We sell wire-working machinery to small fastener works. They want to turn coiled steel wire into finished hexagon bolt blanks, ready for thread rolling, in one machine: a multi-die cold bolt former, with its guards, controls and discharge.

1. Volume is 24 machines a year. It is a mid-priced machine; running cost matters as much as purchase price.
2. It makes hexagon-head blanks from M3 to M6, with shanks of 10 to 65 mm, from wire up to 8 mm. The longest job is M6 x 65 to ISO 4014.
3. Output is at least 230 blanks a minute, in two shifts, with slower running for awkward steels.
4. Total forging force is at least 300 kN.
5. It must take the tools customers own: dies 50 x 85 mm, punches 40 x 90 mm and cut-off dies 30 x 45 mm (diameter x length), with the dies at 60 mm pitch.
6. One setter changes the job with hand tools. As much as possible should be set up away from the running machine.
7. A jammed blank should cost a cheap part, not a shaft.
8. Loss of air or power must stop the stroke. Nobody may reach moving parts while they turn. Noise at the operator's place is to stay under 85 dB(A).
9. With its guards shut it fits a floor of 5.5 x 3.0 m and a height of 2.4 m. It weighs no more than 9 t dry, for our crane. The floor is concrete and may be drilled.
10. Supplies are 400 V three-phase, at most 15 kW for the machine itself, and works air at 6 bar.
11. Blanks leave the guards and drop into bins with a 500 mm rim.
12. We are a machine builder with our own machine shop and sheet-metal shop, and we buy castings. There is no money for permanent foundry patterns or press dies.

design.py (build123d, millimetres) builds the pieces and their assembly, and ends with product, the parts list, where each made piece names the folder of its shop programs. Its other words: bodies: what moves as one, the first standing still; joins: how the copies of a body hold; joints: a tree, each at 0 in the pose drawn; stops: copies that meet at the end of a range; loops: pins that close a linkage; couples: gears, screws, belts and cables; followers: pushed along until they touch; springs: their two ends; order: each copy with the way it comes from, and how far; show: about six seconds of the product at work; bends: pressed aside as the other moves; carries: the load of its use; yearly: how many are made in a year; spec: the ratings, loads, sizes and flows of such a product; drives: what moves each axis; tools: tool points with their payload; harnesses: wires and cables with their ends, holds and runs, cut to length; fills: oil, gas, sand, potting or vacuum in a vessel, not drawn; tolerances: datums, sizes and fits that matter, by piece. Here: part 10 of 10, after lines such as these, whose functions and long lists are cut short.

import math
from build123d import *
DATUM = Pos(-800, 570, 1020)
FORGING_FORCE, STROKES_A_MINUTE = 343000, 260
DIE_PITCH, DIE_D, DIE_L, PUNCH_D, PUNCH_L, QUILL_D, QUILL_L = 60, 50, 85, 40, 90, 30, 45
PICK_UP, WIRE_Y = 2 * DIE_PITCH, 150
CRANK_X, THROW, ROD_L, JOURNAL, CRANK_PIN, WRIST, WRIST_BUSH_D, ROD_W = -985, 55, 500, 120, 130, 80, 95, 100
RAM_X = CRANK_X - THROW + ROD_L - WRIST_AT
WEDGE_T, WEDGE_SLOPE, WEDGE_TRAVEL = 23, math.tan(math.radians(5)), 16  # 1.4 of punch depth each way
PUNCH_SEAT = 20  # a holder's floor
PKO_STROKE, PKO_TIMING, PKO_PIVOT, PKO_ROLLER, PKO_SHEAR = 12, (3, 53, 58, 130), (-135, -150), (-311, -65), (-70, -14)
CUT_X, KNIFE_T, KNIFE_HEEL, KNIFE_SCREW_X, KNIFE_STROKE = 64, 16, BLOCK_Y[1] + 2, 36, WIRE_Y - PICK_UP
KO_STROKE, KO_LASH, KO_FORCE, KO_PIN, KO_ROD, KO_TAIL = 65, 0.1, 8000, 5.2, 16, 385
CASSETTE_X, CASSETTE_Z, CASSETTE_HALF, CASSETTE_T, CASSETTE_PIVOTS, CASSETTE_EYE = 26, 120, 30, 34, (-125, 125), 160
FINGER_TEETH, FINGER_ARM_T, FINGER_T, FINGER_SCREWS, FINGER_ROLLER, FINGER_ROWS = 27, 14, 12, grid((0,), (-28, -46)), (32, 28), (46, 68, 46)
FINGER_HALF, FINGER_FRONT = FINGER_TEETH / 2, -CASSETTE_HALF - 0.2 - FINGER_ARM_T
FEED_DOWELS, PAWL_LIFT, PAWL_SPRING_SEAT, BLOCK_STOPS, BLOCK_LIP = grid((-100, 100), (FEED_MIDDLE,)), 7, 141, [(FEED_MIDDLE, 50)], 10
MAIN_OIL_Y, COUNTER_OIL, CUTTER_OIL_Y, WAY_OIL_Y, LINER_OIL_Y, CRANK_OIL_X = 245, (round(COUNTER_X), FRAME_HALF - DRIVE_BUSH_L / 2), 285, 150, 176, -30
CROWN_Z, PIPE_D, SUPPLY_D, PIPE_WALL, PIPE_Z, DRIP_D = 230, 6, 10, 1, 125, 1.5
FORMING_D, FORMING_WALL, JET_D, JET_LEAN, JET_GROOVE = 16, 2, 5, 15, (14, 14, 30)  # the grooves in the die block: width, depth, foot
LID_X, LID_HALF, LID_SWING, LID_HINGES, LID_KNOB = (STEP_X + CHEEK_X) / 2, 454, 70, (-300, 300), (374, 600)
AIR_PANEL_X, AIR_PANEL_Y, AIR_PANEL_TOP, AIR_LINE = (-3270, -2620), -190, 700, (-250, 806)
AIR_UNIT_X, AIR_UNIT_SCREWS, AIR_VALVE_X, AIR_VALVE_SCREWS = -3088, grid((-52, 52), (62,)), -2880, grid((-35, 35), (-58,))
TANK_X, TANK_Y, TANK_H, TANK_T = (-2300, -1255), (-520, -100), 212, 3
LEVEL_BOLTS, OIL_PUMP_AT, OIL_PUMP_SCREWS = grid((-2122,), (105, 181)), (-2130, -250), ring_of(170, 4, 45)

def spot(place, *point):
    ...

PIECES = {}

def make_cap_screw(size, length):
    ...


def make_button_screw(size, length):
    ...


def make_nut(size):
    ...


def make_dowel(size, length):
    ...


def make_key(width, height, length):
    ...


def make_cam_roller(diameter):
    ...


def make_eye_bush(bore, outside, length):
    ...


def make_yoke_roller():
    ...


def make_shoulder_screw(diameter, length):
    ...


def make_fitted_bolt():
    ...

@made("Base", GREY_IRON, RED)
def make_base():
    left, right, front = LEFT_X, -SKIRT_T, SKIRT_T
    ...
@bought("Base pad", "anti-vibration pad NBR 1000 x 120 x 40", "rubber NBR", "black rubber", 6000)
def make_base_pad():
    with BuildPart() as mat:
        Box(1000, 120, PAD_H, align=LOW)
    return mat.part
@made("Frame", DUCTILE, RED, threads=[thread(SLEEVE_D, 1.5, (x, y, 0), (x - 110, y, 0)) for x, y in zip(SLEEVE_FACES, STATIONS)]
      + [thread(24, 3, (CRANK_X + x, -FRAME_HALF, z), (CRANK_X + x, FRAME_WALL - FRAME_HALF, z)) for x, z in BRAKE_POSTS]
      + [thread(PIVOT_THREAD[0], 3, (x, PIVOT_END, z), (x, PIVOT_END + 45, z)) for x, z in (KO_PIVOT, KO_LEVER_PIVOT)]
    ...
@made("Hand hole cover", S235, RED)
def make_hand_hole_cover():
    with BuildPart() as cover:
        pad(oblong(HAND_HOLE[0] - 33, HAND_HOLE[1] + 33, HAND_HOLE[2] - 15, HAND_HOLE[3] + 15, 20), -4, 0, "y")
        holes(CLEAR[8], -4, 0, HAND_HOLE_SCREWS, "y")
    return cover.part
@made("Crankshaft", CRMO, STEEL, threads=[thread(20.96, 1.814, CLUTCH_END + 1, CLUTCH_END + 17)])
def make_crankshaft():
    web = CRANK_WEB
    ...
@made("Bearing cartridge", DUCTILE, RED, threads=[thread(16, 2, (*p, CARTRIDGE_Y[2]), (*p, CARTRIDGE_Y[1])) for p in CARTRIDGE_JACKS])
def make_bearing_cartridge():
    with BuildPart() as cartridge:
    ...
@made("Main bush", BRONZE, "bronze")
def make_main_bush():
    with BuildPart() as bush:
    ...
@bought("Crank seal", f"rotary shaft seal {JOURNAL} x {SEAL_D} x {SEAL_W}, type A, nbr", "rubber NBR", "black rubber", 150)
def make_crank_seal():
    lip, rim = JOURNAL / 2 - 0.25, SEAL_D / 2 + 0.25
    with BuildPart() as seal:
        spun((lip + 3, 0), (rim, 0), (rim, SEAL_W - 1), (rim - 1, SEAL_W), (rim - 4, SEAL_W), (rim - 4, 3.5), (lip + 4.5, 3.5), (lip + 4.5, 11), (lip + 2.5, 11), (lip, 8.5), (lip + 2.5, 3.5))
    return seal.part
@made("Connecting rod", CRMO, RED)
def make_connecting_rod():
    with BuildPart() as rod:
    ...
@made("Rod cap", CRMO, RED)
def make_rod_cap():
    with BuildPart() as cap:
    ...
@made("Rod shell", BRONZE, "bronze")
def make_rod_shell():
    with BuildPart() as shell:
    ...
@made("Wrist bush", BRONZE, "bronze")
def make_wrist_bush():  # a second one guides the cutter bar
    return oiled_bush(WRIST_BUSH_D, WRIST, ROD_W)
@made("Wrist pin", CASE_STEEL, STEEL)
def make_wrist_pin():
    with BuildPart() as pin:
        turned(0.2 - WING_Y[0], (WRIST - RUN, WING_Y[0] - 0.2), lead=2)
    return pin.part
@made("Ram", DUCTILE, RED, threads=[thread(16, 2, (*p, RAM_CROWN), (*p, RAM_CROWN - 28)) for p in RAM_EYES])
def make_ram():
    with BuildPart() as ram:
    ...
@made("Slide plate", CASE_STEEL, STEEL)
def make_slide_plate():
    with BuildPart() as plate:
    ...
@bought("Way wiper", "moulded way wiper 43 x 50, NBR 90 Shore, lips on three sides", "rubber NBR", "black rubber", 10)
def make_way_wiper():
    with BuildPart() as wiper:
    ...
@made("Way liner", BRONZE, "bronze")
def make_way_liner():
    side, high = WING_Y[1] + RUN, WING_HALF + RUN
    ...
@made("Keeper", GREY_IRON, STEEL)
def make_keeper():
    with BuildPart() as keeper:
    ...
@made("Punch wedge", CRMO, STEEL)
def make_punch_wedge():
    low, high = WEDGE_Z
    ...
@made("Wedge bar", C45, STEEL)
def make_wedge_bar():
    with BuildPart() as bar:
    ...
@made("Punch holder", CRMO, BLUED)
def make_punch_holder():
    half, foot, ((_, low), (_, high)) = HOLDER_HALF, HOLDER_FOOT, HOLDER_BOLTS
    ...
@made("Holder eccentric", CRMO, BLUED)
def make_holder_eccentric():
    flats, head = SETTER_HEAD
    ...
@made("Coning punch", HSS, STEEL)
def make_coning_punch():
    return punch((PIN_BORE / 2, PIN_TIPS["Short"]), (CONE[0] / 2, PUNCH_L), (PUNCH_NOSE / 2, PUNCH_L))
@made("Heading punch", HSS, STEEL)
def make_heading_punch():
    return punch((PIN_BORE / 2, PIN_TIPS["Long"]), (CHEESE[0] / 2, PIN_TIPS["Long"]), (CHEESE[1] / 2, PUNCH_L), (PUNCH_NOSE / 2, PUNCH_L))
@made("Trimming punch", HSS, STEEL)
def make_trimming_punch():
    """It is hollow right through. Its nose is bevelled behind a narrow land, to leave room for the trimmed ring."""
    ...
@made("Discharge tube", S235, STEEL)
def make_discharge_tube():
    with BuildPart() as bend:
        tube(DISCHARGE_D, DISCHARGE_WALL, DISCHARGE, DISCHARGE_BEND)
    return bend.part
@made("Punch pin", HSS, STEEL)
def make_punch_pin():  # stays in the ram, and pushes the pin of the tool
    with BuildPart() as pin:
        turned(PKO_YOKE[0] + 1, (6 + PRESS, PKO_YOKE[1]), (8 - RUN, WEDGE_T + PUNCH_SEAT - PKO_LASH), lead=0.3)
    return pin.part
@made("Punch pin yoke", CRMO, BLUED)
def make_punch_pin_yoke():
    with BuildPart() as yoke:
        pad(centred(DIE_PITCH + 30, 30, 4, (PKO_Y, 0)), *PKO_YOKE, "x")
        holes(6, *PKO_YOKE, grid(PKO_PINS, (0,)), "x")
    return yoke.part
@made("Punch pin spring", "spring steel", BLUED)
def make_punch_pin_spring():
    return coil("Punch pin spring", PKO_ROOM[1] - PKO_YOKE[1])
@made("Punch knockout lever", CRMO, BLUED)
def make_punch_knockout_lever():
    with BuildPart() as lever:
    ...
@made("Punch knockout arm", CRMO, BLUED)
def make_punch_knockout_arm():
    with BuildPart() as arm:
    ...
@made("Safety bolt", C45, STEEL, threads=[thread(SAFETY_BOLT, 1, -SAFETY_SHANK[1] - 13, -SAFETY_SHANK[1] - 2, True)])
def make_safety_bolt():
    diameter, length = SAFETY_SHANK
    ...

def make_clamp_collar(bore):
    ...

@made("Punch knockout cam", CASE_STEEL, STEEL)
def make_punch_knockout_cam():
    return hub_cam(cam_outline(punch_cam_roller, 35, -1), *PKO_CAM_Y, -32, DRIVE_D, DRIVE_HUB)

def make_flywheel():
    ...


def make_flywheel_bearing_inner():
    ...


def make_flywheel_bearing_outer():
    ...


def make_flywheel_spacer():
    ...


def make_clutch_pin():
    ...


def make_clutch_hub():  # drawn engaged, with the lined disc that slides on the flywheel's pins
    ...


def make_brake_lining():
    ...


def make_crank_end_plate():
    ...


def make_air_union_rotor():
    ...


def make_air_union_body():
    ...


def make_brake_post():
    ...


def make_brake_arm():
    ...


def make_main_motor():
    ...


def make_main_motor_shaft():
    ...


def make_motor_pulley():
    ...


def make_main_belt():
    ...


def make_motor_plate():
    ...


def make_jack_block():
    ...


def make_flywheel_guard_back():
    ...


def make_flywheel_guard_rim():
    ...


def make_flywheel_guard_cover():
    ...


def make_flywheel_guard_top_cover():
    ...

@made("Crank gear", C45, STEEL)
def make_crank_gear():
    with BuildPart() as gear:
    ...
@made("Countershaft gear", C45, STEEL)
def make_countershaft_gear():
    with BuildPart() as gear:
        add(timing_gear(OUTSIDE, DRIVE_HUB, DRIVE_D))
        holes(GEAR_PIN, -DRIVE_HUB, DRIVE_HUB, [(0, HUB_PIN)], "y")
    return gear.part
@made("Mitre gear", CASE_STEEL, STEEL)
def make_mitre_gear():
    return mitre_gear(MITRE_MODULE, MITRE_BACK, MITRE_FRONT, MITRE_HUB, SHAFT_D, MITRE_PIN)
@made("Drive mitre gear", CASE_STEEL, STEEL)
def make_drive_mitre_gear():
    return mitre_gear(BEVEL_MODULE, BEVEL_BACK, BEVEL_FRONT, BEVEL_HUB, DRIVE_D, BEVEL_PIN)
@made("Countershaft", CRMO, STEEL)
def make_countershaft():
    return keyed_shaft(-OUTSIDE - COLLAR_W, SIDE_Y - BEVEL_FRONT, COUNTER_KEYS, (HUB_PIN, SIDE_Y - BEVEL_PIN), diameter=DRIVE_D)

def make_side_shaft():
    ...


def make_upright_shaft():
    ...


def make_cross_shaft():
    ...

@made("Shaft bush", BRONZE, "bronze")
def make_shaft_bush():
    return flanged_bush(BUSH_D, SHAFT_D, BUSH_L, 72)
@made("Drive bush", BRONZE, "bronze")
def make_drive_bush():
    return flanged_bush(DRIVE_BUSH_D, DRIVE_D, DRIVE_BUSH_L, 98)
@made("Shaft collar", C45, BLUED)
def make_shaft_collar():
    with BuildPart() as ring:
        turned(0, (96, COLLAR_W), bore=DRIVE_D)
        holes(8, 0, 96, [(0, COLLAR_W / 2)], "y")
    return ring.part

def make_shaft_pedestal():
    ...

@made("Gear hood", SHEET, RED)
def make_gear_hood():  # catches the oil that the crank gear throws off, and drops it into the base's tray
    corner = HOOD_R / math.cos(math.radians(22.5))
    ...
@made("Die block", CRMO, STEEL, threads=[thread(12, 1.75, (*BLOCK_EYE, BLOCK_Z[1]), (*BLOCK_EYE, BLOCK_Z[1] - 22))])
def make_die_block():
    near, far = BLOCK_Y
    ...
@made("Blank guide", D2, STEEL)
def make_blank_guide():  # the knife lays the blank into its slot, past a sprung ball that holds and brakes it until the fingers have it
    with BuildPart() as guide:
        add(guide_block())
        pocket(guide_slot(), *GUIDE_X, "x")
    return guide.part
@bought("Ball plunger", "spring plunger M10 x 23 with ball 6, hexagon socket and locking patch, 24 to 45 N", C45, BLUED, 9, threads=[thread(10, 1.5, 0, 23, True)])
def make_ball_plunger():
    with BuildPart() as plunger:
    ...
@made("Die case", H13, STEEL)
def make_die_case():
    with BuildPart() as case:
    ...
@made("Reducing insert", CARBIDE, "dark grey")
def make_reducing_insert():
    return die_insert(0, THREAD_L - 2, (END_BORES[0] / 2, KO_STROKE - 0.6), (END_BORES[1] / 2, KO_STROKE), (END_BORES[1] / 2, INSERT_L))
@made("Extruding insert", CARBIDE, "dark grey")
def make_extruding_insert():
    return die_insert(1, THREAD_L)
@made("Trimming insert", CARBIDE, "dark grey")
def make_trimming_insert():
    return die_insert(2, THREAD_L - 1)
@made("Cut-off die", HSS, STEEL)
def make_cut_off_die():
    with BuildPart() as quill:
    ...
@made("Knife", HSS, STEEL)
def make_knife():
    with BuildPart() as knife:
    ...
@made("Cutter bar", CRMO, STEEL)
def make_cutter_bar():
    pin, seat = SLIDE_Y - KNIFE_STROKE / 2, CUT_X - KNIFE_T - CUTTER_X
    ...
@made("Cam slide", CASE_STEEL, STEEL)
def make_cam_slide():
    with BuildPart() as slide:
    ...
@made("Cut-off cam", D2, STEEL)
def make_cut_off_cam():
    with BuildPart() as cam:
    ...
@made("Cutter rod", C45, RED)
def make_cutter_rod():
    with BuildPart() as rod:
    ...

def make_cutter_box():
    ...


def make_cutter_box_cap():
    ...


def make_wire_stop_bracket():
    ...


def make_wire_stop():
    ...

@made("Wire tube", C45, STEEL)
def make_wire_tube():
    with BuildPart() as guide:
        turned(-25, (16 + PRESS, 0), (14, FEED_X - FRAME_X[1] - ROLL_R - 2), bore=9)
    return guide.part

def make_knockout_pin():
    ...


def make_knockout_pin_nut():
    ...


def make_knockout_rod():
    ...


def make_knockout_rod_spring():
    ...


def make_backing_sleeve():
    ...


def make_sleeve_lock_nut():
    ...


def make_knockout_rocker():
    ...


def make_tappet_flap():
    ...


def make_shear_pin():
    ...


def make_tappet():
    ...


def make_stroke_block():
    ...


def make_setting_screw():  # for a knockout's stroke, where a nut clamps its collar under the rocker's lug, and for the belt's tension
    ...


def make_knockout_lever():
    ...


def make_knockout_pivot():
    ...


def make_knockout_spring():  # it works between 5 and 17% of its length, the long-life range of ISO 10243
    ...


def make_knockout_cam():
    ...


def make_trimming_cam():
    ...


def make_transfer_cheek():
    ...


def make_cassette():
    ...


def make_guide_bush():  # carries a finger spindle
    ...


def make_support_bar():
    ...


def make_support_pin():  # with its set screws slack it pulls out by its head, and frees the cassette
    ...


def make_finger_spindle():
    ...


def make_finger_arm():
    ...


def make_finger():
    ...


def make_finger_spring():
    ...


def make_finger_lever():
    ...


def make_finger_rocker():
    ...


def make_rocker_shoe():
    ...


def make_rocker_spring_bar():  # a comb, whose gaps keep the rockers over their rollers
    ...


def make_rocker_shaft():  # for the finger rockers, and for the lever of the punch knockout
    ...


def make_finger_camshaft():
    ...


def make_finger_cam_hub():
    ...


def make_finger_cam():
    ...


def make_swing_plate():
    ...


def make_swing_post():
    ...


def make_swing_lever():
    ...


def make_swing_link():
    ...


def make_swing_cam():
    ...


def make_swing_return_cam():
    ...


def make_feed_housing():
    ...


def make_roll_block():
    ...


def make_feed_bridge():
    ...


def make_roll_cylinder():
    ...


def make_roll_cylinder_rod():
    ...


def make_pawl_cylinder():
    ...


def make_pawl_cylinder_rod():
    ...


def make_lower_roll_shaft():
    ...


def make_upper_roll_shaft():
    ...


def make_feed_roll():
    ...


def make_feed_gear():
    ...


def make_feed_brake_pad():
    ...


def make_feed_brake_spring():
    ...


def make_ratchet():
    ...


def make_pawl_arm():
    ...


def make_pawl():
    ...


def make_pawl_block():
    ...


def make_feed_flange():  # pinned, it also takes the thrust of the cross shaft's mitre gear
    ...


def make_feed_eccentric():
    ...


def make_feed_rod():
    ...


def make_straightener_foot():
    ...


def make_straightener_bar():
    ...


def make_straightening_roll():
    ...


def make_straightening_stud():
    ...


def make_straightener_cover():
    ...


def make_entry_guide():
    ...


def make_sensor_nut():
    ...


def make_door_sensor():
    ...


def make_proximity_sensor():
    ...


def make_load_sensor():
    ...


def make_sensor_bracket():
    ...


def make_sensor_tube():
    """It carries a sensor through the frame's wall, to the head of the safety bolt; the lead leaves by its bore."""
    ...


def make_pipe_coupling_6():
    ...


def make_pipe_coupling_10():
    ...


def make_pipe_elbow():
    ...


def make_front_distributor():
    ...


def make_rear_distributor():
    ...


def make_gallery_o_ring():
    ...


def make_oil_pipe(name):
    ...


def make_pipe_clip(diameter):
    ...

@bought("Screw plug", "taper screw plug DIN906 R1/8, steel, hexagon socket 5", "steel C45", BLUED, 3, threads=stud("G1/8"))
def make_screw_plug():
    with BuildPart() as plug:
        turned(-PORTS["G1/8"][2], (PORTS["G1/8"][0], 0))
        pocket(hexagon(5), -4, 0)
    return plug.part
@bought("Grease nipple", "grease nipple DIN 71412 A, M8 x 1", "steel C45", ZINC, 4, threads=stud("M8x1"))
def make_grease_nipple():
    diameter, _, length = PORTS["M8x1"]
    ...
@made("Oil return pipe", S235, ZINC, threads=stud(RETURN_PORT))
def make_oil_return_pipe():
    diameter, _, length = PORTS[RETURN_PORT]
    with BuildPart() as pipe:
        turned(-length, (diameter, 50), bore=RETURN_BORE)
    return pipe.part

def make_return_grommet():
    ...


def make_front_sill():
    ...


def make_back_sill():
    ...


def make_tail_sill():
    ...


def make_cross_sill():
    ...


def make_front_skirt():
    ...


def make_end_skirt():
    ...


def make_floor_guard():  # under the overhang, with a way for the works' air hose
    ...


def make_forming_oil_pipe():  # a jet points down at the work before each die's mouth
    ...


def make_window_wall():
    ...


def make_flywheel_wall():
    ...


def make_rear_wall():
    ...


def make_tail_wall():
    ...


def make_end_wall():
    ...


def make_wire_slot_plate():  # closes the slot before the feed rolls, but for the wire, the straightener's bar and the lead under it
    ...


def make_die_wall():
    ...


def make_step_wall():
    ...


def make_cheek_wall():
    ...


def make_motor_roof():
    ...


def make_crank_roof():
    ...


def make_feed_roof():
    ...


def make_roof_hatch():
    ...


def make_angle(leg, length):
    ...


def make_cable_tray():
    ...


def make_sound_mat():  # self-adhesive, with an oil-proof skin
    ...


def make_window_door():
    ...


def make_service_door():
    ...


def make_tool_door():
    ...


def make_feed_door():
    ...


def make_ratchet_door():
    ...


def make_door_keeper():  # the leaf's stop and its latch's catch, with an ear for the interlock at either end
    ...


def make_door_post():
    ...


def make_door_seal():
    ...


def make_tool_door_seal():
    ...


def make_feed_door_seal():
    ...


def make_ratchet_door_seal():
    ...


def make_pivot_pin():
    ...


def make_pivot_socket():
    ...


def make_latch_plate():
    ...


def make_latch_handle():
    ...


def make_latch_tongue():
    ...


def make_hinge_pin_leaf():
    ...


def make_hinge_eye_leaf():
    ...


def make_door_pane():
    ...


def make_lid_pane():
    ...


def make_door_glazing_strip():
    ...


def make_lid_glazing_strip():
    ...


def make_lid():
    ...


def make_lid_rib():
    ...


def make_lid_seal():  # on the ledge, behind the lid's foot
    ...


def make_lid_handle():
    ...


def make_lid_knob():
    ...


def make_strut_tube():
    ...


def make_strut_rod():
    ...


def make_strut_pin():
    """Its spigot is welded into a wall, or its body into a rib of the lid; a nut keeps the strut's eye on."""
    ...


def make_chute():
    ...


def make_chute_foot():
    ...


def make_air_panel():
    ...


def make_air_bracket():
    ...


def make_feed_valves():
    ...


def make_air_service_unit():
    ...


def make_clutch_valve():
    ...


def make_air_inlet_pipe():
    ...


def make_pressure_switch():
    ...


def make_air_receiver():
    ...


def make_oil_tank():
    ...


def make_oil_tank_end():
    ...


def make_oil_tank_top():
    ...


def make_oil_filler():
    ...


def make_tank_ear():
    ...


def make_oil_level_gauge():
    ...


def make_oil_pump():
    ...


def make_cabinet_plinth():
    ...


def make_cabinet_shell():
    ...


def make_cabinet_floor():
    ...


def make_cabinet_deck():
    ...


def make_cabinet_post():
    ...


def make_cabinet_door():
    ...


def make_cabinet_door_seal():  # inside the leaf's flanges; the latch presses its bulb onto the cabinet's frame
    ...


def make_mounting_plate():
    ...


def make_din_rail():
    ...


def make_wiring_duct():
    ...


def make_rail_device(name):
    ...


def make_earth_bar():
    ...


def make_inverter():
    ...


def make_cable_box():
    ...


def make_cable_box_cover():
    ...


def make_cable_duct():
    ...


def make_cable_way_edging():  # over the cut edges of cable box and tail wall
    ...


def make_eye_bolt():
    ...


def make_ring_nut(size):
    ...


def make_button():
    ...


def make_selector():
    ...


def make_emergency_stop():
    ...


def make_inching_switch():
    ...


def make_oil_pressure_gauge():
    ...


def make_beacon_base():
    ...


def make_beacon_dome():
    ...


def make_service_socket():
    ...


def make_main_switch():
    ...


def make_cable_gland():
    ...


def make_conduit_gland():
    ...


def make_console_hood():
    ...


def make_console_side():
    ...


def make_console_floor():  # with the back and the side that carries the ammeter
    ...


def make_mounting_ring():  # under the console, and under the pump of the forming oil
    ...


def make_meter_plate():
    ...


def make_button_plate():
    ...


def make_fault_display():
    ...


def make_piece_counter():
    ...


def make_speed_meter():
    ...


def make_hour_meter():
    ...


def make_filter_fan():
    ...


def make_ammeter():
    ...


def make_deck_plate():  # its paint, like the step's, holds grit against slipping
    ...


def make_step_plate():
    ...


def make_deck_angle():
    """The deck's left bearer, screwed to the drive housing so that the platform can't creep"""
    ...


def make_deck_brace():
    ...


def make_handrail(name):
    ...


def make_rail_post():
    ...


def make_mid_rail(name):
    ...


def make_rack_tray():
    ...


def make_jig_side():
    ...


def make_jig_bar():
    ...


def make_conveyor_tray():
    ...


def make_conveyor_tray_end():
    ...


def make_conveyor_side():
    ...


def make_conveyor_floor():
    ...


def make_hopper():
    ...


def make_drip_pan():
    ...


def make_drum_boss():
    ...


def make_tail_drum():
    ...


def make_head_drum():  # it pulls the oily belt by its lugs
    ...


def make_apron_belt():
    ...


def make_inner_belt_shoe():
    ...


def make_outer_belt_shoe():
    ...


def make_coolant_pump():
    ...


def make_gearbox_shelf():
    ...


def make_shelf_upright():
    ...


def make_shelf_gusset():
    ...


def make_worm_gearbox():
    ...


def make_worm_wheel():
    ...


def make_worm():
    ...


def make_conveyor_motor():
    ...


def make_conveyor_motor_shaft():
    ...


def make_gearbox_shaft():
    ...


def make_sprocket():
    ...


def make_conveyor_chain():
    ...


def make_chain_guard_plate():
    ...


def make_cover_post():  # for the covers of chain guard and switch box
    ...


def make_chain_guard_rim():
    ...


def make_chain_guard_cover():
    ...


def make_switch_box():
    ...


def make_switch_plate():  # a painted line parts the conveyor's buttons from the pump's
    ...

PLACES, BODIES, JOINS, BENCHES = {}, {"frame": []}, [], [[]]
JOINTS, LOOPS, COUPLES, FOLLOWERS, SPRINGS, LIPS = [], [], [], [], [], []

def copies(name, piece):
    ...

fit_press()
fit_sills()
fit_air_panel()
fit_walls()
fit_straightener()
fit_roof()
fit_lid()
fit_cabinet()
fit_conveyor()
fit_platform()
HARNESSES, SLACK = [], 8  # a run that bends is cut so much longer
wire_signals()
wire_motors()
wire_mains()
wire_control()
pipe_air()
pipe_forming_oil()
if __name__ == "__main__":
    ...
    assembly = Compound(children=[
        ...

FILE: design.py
        *copies("Eye bush 20x26x24", make_eye_bush(20, 26, 24)),  # Eye bush 20x26x24
        *copies("Knockout cam", make_knockout_cam()),  # Knockout cam
        *copies("Trimming cam", make_trimming_cam()),  # Trimming cam
        *copies("Cross shaft", make_cross_shaft()),  # Cross shaft
        *copies("Feed flange", make_feed_flange()),  # Feed flange
        *copies("Knockout rod spring", make_knockout_rod_spring()),  # Knockout rod spring
        *copies("Knockout rod", make_knockout_rod()),  # Knockout rod
        *copies("Knockout pin", make_knockout_pin()),  # Knockout pin
        *copies("Knockout pin nut", make_knockout_pin_nut()),  # Knockout pin nut
        *copies("Backing sleeve", make_backing_sleeve()),  # Backing sleeve
        *copies("Sleeve lock nut", make_sleeve_lock_nut()),  # Sleeve lock nut
        *copies("Knockout rocker", make_knockout_rocker()),  # Knockout rocker
        *copies("Eye bush 40x46x60", make_eye_bush(40, 46, 60)),  # Eye bush 40x46x60
        *copies("Setting screw", make_setting_screw()),  # Setting screw
        *copies("Stroke block", make_stroke_block()),  # Stroke block
        *copies("Tappet flap", make_tappet_flap()),  # Tappet flap
        *copies("Dowel 12x40", make_dowel(12, 40)),  # Dowel 12x40
        *copies("Shear pin", make_shear_pin()),  # Shear pin
        *copies("Tappet", make_tappet()),  # Tappet
        *copies("Knockout lever", make_knockout_lever()),  # Knockout lever
        *copies("Yoke roller", make_yoke_roller()),  # Yoke roller
        *copies("Dowel 25x50", make_dowel(25, 50)),  # Dowel 25x50
        *copies("Nut M12", make_nut(12)),  # Nut M12
        *copies("Knockout spring", make_knockout_spring()),  # Knockout spring
        *copies("Knockout pivot", make_knockout_pivot()),  # Knockout pivot
        *copies("Feed housing", make_feed_housing()),  # Feed housing
        *copies("Feed brake spring", make_feed_brake_spring()),  # Feed brake spring
        *copies("Feed brake pad", make_feed_brake_pad()),  # Feed brake pad
        *copies("Lower roll shaft", make_lower_roll_shaft()),  # Lower roll shaft
        *copies("Feed roll", make_feed_roll()),  # Feed roll
        *copies("Feed gear", make_feed_gear()),  # Feed gear
        *copies("Ratchet", make_ratchet()),  # Ratchet
        *copies("Roll block", make_roll_block()),  # Roll block
        *copies("Upper roll shaft", make_upper_roll_shaft()),  # Upper roll shaft
        *copies("Feed bridge", make_feed_bridge()),  # Feed bridge
        *copies("Roll cylinder", make_roll_cylinder()),  # Roll cylinder
        *copies("Roll cylinder rod", make_roll_cylinder_rod()),  # Roll cylinder rod
        *copies("Cap screw M10x30", make_cap_screw(10, 30)),  # Cap screw M10x30
        *copies("Cap screw M12x40", make_cap_screw(12, 40)),  # Cap screw M12x40
        *copies("Pawl arm", make_pawl_arm()),  # Pawl arm
        *copies("Pawl block", make_pawl_block()),  # Pawl block
        *copies("Pawl cylinder", make_pawl_cylinder()),  # Pawl cylinder
        *copies("Pawl cylinder rod", make_pawl_cylinder_rod()),  # Pawl cylinder rod
        *copies("Cap screw M6x25", make_cap_screw(6, 25)),  # Cap screw M6x25
        *copies("Cap screw M4x25", make_cap_screw(4, 25)),  # Cap screw M4x25
        *copies("Pawl", make_pawl()),  # Pawl
        *copies("Feed rod", make_feed_rod()),  # Feed rod
        *copies("Shoulder screw 20x25", make_shoulder_screw(20, 25)),  # Shoulder screw 20x25
        *copies("Feed eccentric", make_feed_eccentric()),  # Feed eccentric
        *copies("Side shaft", make_side_shaft()),  # Side shaft
        *copies("Shaft pedestal", make_shaft_pedestal()),  # Shaft pedestal
        *copies("Fitted bolt", make_fitted_bolt()),  # Fitted bolt
        *copies("Swing plate", make_swing_plate()),  # Swing plate
        *copies("Swing post", make_swing_post()),  # Swing post
        *copies("Upright shaft", make_upright_shaft()),  # Upright shaft
        *copies("Swing return cam", make_swing_return_cam()),  # Swing return cam
        *copies("Swing cam", make_swing_cam()),  # Swing cam
        *copies("Cutter box", make_cutter_box()),  # Cutter box
        *copies("Cutter box cap", make_cutter_box_cap()),  # Cutter box cap
        *copies("Wire stop bracket", make_wire_stop_bracket()),  # Wire stop bracket
        *copies("Wire stop", make_wire_stop()),  # Wire stop
        *copies("Nut M16", make_nut(16)),  # Nut M16
        *copies("Swing lever", make_swing_lever()),  # Swing lever
        *copies("Eye bush 25x32x20", make_eye_bush(25, 32, 20)),  # Eye bush 25x32x20
        *copies("Shoulder screw 25x20", make_shoulder_screw(25, 20)),  # Shoulder screw 25x20
        *copies("Oil tank", make_oil_tank()),  # Oil tank
        *copies("Oil tank end", make_oil_tank_end()),  # Oil tank end
        *copies("Tank ear", make_tank_ear()),  # Tank ear
        *copies("Oil level gauge", make_oil_level_gauge()),  # Oil level gauge
        *copies("Oil tank top", make_oil_tank_top()),  # Oil tank top
        *copies("Oil filler", make_oil_filler()),  # Oil filler
        *copies("Oil pump", make_oil_pump()),  # Oil pump
        *copies("Return grommet", make_return_grommet()),  # Return grommet
        *copies("Gallery O-ring", make_gallery_o_ring()),  # Gallery O-ring
        *copies("Front distributor", make_front_distributor()),  # Front distributor
        *copies("Rear distributor", make_rear_distributor()),  # Rear distributor
        *copies("Pipe coupling 10", make_pipe_coupling_10()),  # Pipe coupling 10
        *copies("Pipe coupling 6", make_pipe_coupling_6()),  # Pipe coupling 6
        *copies("Oil supply pipe", make_oil_pipe("Oil supply pipe")),  # Oil supply pipe
        *copies("Pipe clip 10", make_pipe_clip(SUPPLY_D)),  # Pipe clip 10
        *copies("Foot mitre pipe", make_oil_pipe("Foot mitre pipe")),  # Foot mitre pipe
        *copies("Pipe clip 6", make_pipe_clip(PIPE_D)),  # Pipe clip 6
        *copies("Counter mitre pipe", make_oil_pipe("Counter mitre pipe")),  # Counter mitre pipe
        *copies("Timing gear pipe", make_oil_pipe("Timing gear pipe")),  # Timing gear pipe
        *copies("Cross mitre pipe", make_oil_pipe("Cross mitre pipe")),  # Cross mitre pipe
        *copies("Front tail way pipe", make_oil_pipe("Front tail way pipe")),  # Front tail way pipe
        *copies("Rear tail way pipe", make_oil_pipe("Rear tail way pipe")),  # Rear tail way pipe
        *copies("Main bearing pipe", make_oil_pipe("Main bearing pipe")),  # Main bearing pipe
        *copies("Countershaft pipe", make_oil_pipe("Countershaft pipe")),  # Countershaft pipe
        *copies("Head way pipe", make_oil_pipe("Head way pipe")),  # Head way pipe
        *copies("Cam slide pipe", make_oil_pipe("Cam slide pipe")),  # Cam slide pipe
        *copies("Knockout cam pipe", make_oil_pipe("Knockout cam pipe")),  # Knockout cam pipe
        *copies("Rocker spring bar", make_rocker_spring_bar()),  # Rocker spring bar
        *copies("Finger camshaft", make_finger_camshaft()),  # Finger camshaft
        *copies("Finger cam hub", make_finger_cam_hub()),  # Finger cam hub
        *copies("Finger cam", make_finger_cam()),  # Finger cam
        *copies("Finger rocker", make_finger_rocker()),  # Finger rocker
        *copies("Rocker shoe", make_rocker_shoe()),  # Rocker shoe
        *copies("Clamp collar 20", make_clamp_collar(20)),  # Clamp collar 20
        *copies("Transfer cheek", make_transfer_cheek()),  # Transfer cheek
        *copies("Rocker shaft", make_rocker_shaft()),  # Rocker shaft
        *copies("Head mitre pipe", make_oil_pipe("Head mitre pipe")),  # Head mitre pipe
        *copies("Finger cam pipe", make_oil_pipe("Finger cam pipe")),  # Finger cam pipe
        *copies("Cassette", make_cassette()),  # Cassette
        *copies("Eye bush 16x22x30", make_eye_bush(16, 22, 30)),  # Eye bush 16x22x30
        *copies("Guide bush", make_guide_bush()),  # Guide bush
        *copies("Finger spindle", make_finger_spindle()),  # Finger spindle
        *copies("Finger arm", make_finger_arm()),  # Finger arm
        *copies("Dowel 3x20", make_dowel(3, 20)),  # Dowel 3x20
        *copies("Finger", make_finger()),  # Finger
        *copies("Finger spring", make_finger_spring()),  # Finger spring
        *copies("Finger lever", make_finger_lever()),  # Finger lever
        *copies("Cam roller 16", make_cam_roller(16)),  # Cam roller 16
        *copies("Support bar", make_support_bar()),  # Support bar
        *copies("Support pin", make_support_pin()),  # Support pin
        *copies("Swing link", make_swing_link()),  # Swing link
        *copies("Sensor bracket", make_sensor_bracket()),  # Sensor bracket
        *copies("Proximity sensor", make_proximity_sensor()),  # Proximity sensor
        *copies("Sensor nut", make_sensor_nut()),  # Sensor nut
        *copies("Load sensor", make_load_sensor()),  # Load sensor

        *copies("Button screw M6x12", make_button_screw(6, 12)),  # Button screw M6x12
        *copies("Sensor tube", make_sensor_tube()),  # Sensor tube
        *copies("Flywheel", make_flywheel()),  # Flywheel
        *copies("Flywheel bearing inner", make_flywheel_bearing_inner()),  # Flywheel bearing inner
        *copies("Flywheel bearing outer", make_flywheel_bearing_outer()),  # Flywheel bearing outer
        *copies("Flywheel spacer", make_flywheel_spacer()),  # Flywheel spacer
        *copies("Clutch pin", make_clutch_pin()),  # Clutch pin
        *copies("Brake post", make_brake_post()),  # Brake post
        *copies("Clutch hub", make_clutch_hub()),  # Clutch hub
        *copies("Brake lining", make_brake_lining()),  # Brake lining
        *copies("Brake arm", make_brake_arm()),  # Brake arm
        *copies("Crank end plate", make_crank_end_plate()),  # Crank end plate
        *copies("Air union rotor", make_air_union_rotor()),  # Air union rotor
        *copies("Air union body", make_air_union_body()),  # Air union body
        *copies("Motor plate", make_motor_plate()),  # Motor plate
        *copies("Jack block", make_jack_block()),  # Jack block
        *copies("Main motor", make_main_motor()),  # Main motor
        *copies("Main motor shaft", make_main_motor_shaft()),  # Main motor shaft
        *copies("Motor pulley", make_motor_pulley()),  # Motor pulley
        *copies("Main belt", make_main_belt()),  # Main belt
        *copies("Flywheel guard back", make_flywheel_guard_back()),  # Flywheel guard back
        *copies("Flywheel guard rim", make_flywheel_guard_rim()),  # Flywheel guard rim
        *copies("Flywheel guard cover", make_flywheel_guard_cover()),  # Flywheel guard cover
        *copies("Flywheel guard top cover", make_flywheel_guard_top_cover()),  # Flywheel guard top cover
        *copies("Straightener foot", make_straightener_foot()),  # Straightener foot
        *copies("Straightener bar", make_straightener_bar()),  # Straightener bar
        *copies("Tail sill", make_tail_sill()),  # Tail sill
        *copies("Cross sill", make_cross_sill()),  # Cross sill
        *copies("Back sill", make_back_sill()),  # Back sill
        *copies("Front sill", make_front_sill()),  # Front sill
        *copies("Floor guard", make_floor_guard()),  # Floor guard
        *copies("Chute foot", make_chute_foot()),  # Chute foot
        *copies("Forming oil pipe", make_forming_oil_pipe()),  # Forming oil pipe
        *copies("Pipe clip 16", make_pipe_clip(FORMING_D)),  # Pipe clip 16
        *copies("Front skirt", make_front_skirt()),  # Front skirt
        *copies("End skirt", make_end_skirt()),  # End skirt
        *copies("Cable gland", make_cable_gland()),  # Cable gland
        *copies("Ring nut M22", make_ring_nut(22)),  # Ring nut M22
        *copies("Chute", make_chute()),  # Chute
        *copies("Air panel", make_air_panel()),  # Air panel
        *copies("Air bracket", make_air_bracket()),  # Air bracket
        *copies("Air receiver", make_air_receiver()),  # Air receiver
        *copies("Air service unit", make_air_service_unit()),  # Air service unit
        *copies("Clutch valve", make_clutch_valve()),  # Clutch valve
        *copies("Air inlet pipe", make_air_inlet_pipe()),  # Air inlet pipe
        *copies("Pressure switch", make_pressure_switch()),  # Pressure switch
        *copies("Tail wall", make_tail_wall()),  # Tail wall
        *copies("Cable tray", make_cable_tray()),  # Cable tray
        *copies("Sound mat", make_sound_mat()),  # Sound mat
        *copies("Window wall", make_window_wall()),  # Window wall
        *copies("Door seal", make_door_seal()),  # Door seal
        *copies("Door keeper", make_door_keeper()),  # Door keeper
        *copies("Door sensor", make_door_sensor()),  # Door sensor
        *copies("Window door", make_window_door()),  # Window door
        *copies("Pivot socket", make_pivot_socket()),  # Pivot socket
        *copies("Door pane", make_door_pane()),  # Door pane
        *copies("Door glazing strip", make_door_glazing_strip()),  # Door glazing strip
        *copies("Latch plate", make_latch_plate()),  # Latch plate
        *copies("Latch handle", make_latch_handle()),  # Latch handle
        *copies("Pivot pin", make_pivot_pin()),  # Pivot pin
        *copies("Latch tongue", make_latch_tongue()),  # Latch tongue
        *copies("Flywheel wall", make_flywheel_wall()),  # Flywheel wall
        *copies("Service door", make_service_door()),  # Service door
        *copies("Rear wall", make_rear_wall()),  # Rear wall
        *copies("Step wall", make_step_wall()),  # Step wall
        *copies("Oil pressure gauge", make_oil_pressure_gauge()),  # Oil pressure gauge
        *copies("Inching switch", make_inching_switch()),  # Inching switch
        *copies("Die wall", make_die_wall()),  # Die wall
        *copies("Cheek wall", make_cheek_wall()),  # Cheek wall
        *copies("Tool door seal", make_tool_door_seal()),  # Tool door seal
        *copies("Door post", make_door_post()),  # Door post
        *copies("Feed valves", make_feed_valves()),  # Feed valves
        *copies("Tool door", make_tool_door()),  # Tool door
        *copies("End wall", make_end_wall()),  # End wall
        *copies("Wire slot plate", make_wire_slot_plate()),  # Wire slot plate
        *copies("Feed door seal", make_feed_door_seal()),  # Feed door seal
        *copies("Feed door", make_feed_door()),  # Feed door
        *copies("Ratchet door seal", make_ratchet_door_seal()),  # Ratchet door seal
        *copies("Ratchet door", make_ratchet_door()),  # Ratchet door
        *copies("Pipe elbow", make_pipe_elbow()),  # Pipe elbow
        *copies("Oil gauge pipe", make_oil_pipe("Oil gauge pipe")),  # Oil gauge pipe
        *copies("Oil switch pipe", make_oil_pipe("Oil switch pipe")),  # Oil switch pipe
        *copies("Angle 50x1690", make_angle(50, 1690)),  # Angle 50x1690
        *copies("Straightening stud", make_straightening_stud()),  # Straightening stud
        *copies("Straightening roll", make_straightening_roll()),  # Straightening roll
        *copies("Entry guide", make_entry_guide()),  # Entry guide
        *copies("Straightener cover", make_straightener_cover()),  # Straightener cover
        *copies("Motor roof", make_motor_roof()),  # Motor roof
        *copies("Crank roof", make_crank_roof()),  # Crank roof
        *copies("Console hood", make_console_hood()),  # Console hood
        *copies("Console floor", make_console_floor()),  # Console floor
        *copies("Mounting ring", make_mounting_ring()),  # Mounting ring
        *copies("Ammeter", make_ammeter()),  # Ammeter
        *copies("Speed knob", make_selector()),  # Speed knob
        *copies("Conduit gland", make_conduit_gland()),  # Conduit gland
        *copies("Ring nut M32", make_ring_nut(32)),  # Ring nut M32
        *copies("Beacon base", make_beacon_base()),  # Beacon base
        *copies("Beacon dome", make_beacon_dome()),  # Beacon dome
        *copies("Console side", make_console_side()),  # Console side
        *copies("Meter plate", make_meter_plate()),  # Meter plate
        *copies("Fault display", make_fault_display()),  # Fault display
        *copies("Piece counter", make_piece_counter()),  # Piece counter
        *copies("Speed meter", make_speed_meter()),  # Speed meter
        *copies("Hour meter", make_hour_meter()),  # Hour meter
        *copies("Selector", make_selector()),  # Selector
        *copies("Button plate", make_button_plate()),  # Button plate
        *copies("Green button", make_button()),  # Green button
        *copies("Yellow button", make_button()),  # Yellow button
        *copies("Red button", make_button()),  # Red button
        *copies("Emergency stop", make_emergency_stop()),  # Emergency stop
        *copies("Feed roof", make_feed_roof()),  # Feed roof
        *copies("Strut pin", make_strut_pin()),  # Strut pin
        *copies("Lid seal", make_lid_seal()),  # Lid seal
        *copies("Lid", make_lid()),  # Lid
        *copies("Lid rib", make_lid_rib()),  # Lid rib
        *copies("Lid pane", make_lid_pane()),  # Lid pane
        *copies("Lid glazing strip", make_lid_glazing_strip()),  # Lid glazing strip
        *copies("Lid handle", make_lid_handle()),  # Lid handle
        *copies("Lid knob", make_lid_knob()),  # Lid knob
        *copies("Hinge pin leaf", make_hinge_pin_leaf()),  # Hinge pin leaf
        *copies("Hinge eye leaf", make_hinge_eye_leaf()),  # Hinge eye leaf
        *copies("Strut tube", make_strut_tube()),  # Strut tube
        *copies("Strut rod", make_strut_rod()),  # Strut rod
        *copies("Roof hatch", make_roof_hatch()),  # Roof hatch
        *copies("Cabinet deck", make_cabinet_deck()),  # Cabinet deck
        *copies("Cabinet floor", make_cabinet_floor()),  # Cabinet floor
        *copies("Cabinet plinth", make_cabinet_plinth()),  # Cabinet plinth
        *copies("Cabinet shell", make_cabinet_shell()),  # Cabinet shell
        *copies("Mounting plate", make_mounting_plate()),  # Mounting plate
        *copies("Eye bolt", make_eye_bolt()),  # Eye bolt
        *copies("Cable box", make_cable_box()),  # Cable box
        *copies("Cable duct", make_cable_duct()),  # Cable duct
        *copies("Cable box cover", make_cable_box_cover()),  # Cable box cover
        *copies("Service socket", make_service_socket()),  # Service socket
        *copies("Main switch", make_main_switch()),  # Main switch
        *copies("Filter fan", make_filter_fan()),  # Filter fan
        *copies("DIN rail", make_din_rail()),  # DIN rail
        *copies("Terminal strip", make_rail_device("Terminal strip")),  # Terminal strip
        *copies("Safety relay", make_rail_device("Safety relay")),  # Safety relay
        *copies("Controller", make_rail_device("Controller")),  # Controller
        *copies("Power supply", make_rail_device("Power supply")),  # Power supply
        *copies("Fuse holder", make_rail_device("Fuse holder")),  # Fuse holder
        *copies("Motor starter", make_rail_device("Motor starter")),  # Motor starter
        *copies("Wiring duct", make_wiring_duct()),  # Wiring duct
        *copies("Earth bar", make_earth_bar()),  # Earth bar
        *copies("Inverter", make_inverter()),  # Inverter
        *copies("Cabinet post", make_cabinet_post()),  # Cabinet post
        *copies("Cabinet door", make_cabinet_door()),  # Cabinet door
        *copies("Cabinet door seal", make_cabinet_door_seal()),  # Cabinet door seal
        *copies("Cable way edging", make_cable_way_edging()),  # Cable way edging
        *copies("Conveyor tray", make_conveyor_tray()),  # Conveyor tray
        *copies("Conveyor tray end", make_conveyor_tray_end()),  # Conveyor tray end
        *copies("Conveyor side", make_conveyor_side()),  # Conveyor side
        *copies("Inner belt shoe", make_inner_belt_shoe()),  # Inner belt shoe
        *copies("Outer belt shoe", make_outer_belt_shoe()),  # Outer belt shoe
        *copies("Conveyor floor", make_conveyor_floor()),  # Conveyor floor
        *copies("Hopper", make_hopper()),  # Hopper
        *copies("Drip pan", make_drip_pan()),  # Drip pan
        *copies("Angle 50x572", make_angle(50, 572)),  # Angle 50x572
        *copies("Angle 40x395", make_angle(40, 395)),  # Angle 40x395
        *copies("Coolant pump", make_coolant_pump()),  # Coolant pump
        *copies("Angle 40x230", make_angle(40, 230)),  # Angle 40x230
        *copies("Gearbox shelf", make_gearbox_shelf()),  # Gearbox shelf
        *copies("Shelf upright", make_shelf_upright()),  # Shelf upright
        *copies("Shelf gusset", make_shelf_gusset()),  # Shelf gusset
        *copies("Tail drum", make_tail_drum()),  # Tail drum
        *copies("Drum boss", make_drum_boss()),  # Drum boss
        *copies("Head drum", make_head_drum()),  # Head drum
        *copies("Chain guard plate", make_chain_guard_plate()),  # Chain guard plate
        *copies("Cover post", make_cover_post()),  # Cover post
        *copies("Apron belt", make_apron_belt()),  # Apron belt
        *copies("Worm gearbox", make_worm_gearbox()),  # Worm gearbox
        *copies("Worm wheel", make_worm_wheel()),  # Worm wheel
        *copies("Worm", make_worm()),  # Worm
        *copies("Conveyor motor", make_conveyor_motor()),  # Conveyor motor
        *copies("Conveyor motor shaft", make_conveyor_motor_shaft()),  # Conveyor motor shaft
        *copies("Gearbox shaft", make_gearbox_shaft()),  # Gearbox shaft
        *copies("Key 8x7x22", make_key(8, 7, 22)),  # Key 8x7x22
        *copies("Sprocket", make_sprocket()),  # Sprocket
        *copies("Conveyor chain", make_conveyor_chain()),  # Conveyor chain
        *copies("Chain guard rim", make_chain_guard_rim()),  # Chain guard rim
        *copies("Chain guard cover", make_chain_guard_cover()),  # Chain guard cover
        *copies("Switch box", make_switch_box()),  # Switch box
        *copies("Switch plate", make_switch_plate()),  # Switch plate
        *copies("Angle 40x505", make_angle(40, 505)),  # Angle 40x505
        *copies("Angle 40x545", make_angle(40, 545)),  # Angle 40x545
        *copies("Angle 40x600", make_angle(40, 600)),  # Angle 40x600
        *copies("Angle 40x255", make_angle(40, 255)),  # Angle 40x255
        *copies("Deck brace", make_deck_brace()),  # Deck brace
        *copies("Angle 40x1130", make_deck_angle()),  # Angle 40x1130
        *copies("Step plate", make_step_plate()),  # Step plate
        *copies("Deck plate", make_deck_plate()),  # Deck plate
        *copies("Rail post", make_rail_post()),  # Rail post
        *copies("Front mid rail", make_mid_rail("Front mid rail")),  # Front mid rail
        *copies("Stair mid rail", make_mid_rail("Stair mid rail")),  # Stair mid rail
        *copies("Stair rail", make_handrail("Stair rail")),  # Stair rail
        *copies("Left mid rail", make_mid_rail("Left mid rail")),  # Left mid rail
        *copies("Left rail", make_handrail("Left rail")),  # Left rail
        *copies("Right mid rail", make_mid_rail("Right mid rail")),  # Right mid rail
        *copies("Right rail", make_handrail("Right rail")),  # Right rail
        *copies("Rack tray", make_rack_tray()),  # Rack tray
        *copies("Angle 30x954", make_angle(30, 954)),  # Angle 30x954
        *copies("Jig side", make_jig_side()),  # Jig side
        *copies("Jig bar", make_jig_bar()),  # Jig bar
    ])

AIR_Y, AIR_Z = AIR_LINE
INCHING = [(0, True), (75, True), (100, False), (270, False), (285, True), (450, True), (480, False), (630, False), (645, True), (720, True)]
product = {
    "name": "Three-die, three-blow bolt former",
    "yearly": 24,

    "pieces": PIECES, "bodies": BODIES, "joins": JOINS, "joints": JOINTS, "loops": LOOPS, "couples": COUPLES, "followers": FOLLOWERS, "springs": SPRINGS, "bends": LIPS,
    "stops": [{"joint": "lid", "at": LID_SWING, "between": ["Lid rib-1", f"Dowel 12x40-{len(PLACES['Dowel 12x40']) - 1}"]}],
    "order": BENCHES[0],
    # These are aligned on a mandrel and clamped; then the holes of their dowels or fitted bolts are reamed through into the frame
    "tolerances": {"together": [["Frame", piece] for piece in ("Die block", "Feed housing", "Shaft pedestal", "Swing plate")]},
    "drives": [
        {"joint": "crank", "by": ["Main motor-1", "Main motor shaft-1"], "rated": 380, "peak": 760, "speed": 6 * STROKES_A_MINUTE, "brake": True},  # 72 N m through belt and clutch
        {"joint": "roll lift", "by": ["Roll cylinder-1", "Roll cylinder rod-1"], "rated": 2500, "peak": 2800, "speed": 50},
        {"joint": "pawl lift", "by": ["Pawl cylinder-1", "Pawl cylinder rod-1"], "rated": 100, "peak": 120, "speed": 200},
        {"joint": "conveyor", "by": ["Conveyor motor-1", "Conveyor motor shaft-1"], "rated": 95, "peak": 180, "speed": 139},
    ],
    "tools": [{"on": "Heading punch-1", "at": list(spot(DATUM, RAM_X + WEDGE_T + PUNCH_SEAT + PUNCH_L, 0, 0)), "payload_kg": 0.04},  # a blank of 8 x 80
              {"on": "Finger-3", "at": list(spot(DATUM, CASSETTE_X + FINGER_FRONT - FINGER_T / 2, DIE_PITCH, 0)), "payload_kg": 0.04},
              {"on": "Knife-1", "at": list(spot(DATUM, CUT_X, PICK_UP, 0)), "payload_kg": 0.04}],
    "fills": [{"in": "Oil tank-1", "of": "mineral oil", "litres": 65}],
    "carries": [{"on": ["Deck plate-1"], "newtons": 1500}, {"on": ["Step plate-1"], "newtons": 1500}],
    # Supplies: 400 V three-phase, 25 A, and air at 5.5 bar from the works; 24 V, 5 A, from the cabinet's supply.
    # Behind the main switch stand three sets of fuses: 32 A for the inverter, 16 A for the service sockets, 6 A for the motor starters and the 24 V supply.
    # The two emergency stops and the ten guard sensors drop the safety relay, which vents the clutch and takes the torque off the inverter.
    "harnesses": HARNESSES,
    "show": [
        {"move": {"lid": LID_SWING, "flywheel door latch": 90, "feed door latch": 90, "roll lift": 4, "pawl lift": PAWL_LIFT}, "seconds": 1},
        {"move": {"flywheel door": 100, "feed door": 90, "roll lift": 0}, "seconds": 1},
        *[{"move": {"crank": angle, "conveyor": angle / 2, "pawl lift": PAWL_LIFT * lifted}, "seconds": (angle - start) / 150, "steady": True}
          for (start, _), (angle, lifted) in zip(INCHING, INCHING[1:])],
    ],
    "spec": {
        "size": [4805, 2555, 2074], "grams": 7500000,
        "volts": 400, "watts": 12500,
        "work": [{"drive": "crank", "by": "motor", "out": "ram", "travel": 2 * THROW},
                 {"drive": "crank", "by": "motor", "out": "die knockout 2", "travel": KO_STROKE},
                 {"drive": "crank", "by": "motor", "out": "heading pin", "travel": PKO_STROKE},
                 {"drive": "crank", "by": "motor", "out": "knife", "travel": KNIFE_STROKE}],
        "loads": [{"on": "Die block-1", "newtons": FORGING_FORCE, "way": [1, 0, 0], "at": list(DATUM.position)},
                  {"on": "Ram-1", "newtons": FORGING_FORCE, "way": [-1, 0, 0], "at": list(spot(DATUM, RAM_X, 0, 0))},
                  {"on": "Knife-1", "newtons": 25000, "way": [0, 1, 0], "at": list(spot(DATUM, CUT_X - 2, PICK_UP, 0))},
                  {"on": "Knockout pin-3", "newtons": KO_FORCE, "way": [1, 0, 0], "at": list(DATUM.position)},
                  {"in": "Air receiver-1", "bar": 6}],
        "flows": [{"of": "air", "bar": 6, "in": [AIR_UNIT_X - 192, AIR_Y, AIR_Z - 428], "out": [AIR_VALVE_X + 45, AIR_Y, AIR_Z], "bore": 12},
                  {"of": "mineral oil", "bar": 3, "in": [*OIL_PUMP_AT, TANK_H - 170], "out": list(spot(DATUM, CRANK_X, MAIN_OIL_Y, JOURNAL / 2 + 5)), "bore": 3}],
        "mates": [["Motor plate-1", "IEC 160M base"], ["Motor pulley-1", "keyed hub 42"], ["Worm gearbox-1", "IEC 71 B5 input"], ["Head drum-1", "keyed shaft 25"],
                  ["Crankshaft-1", "G1/2 port"], ["Button plate-1", "22 hole"]],
    },
}
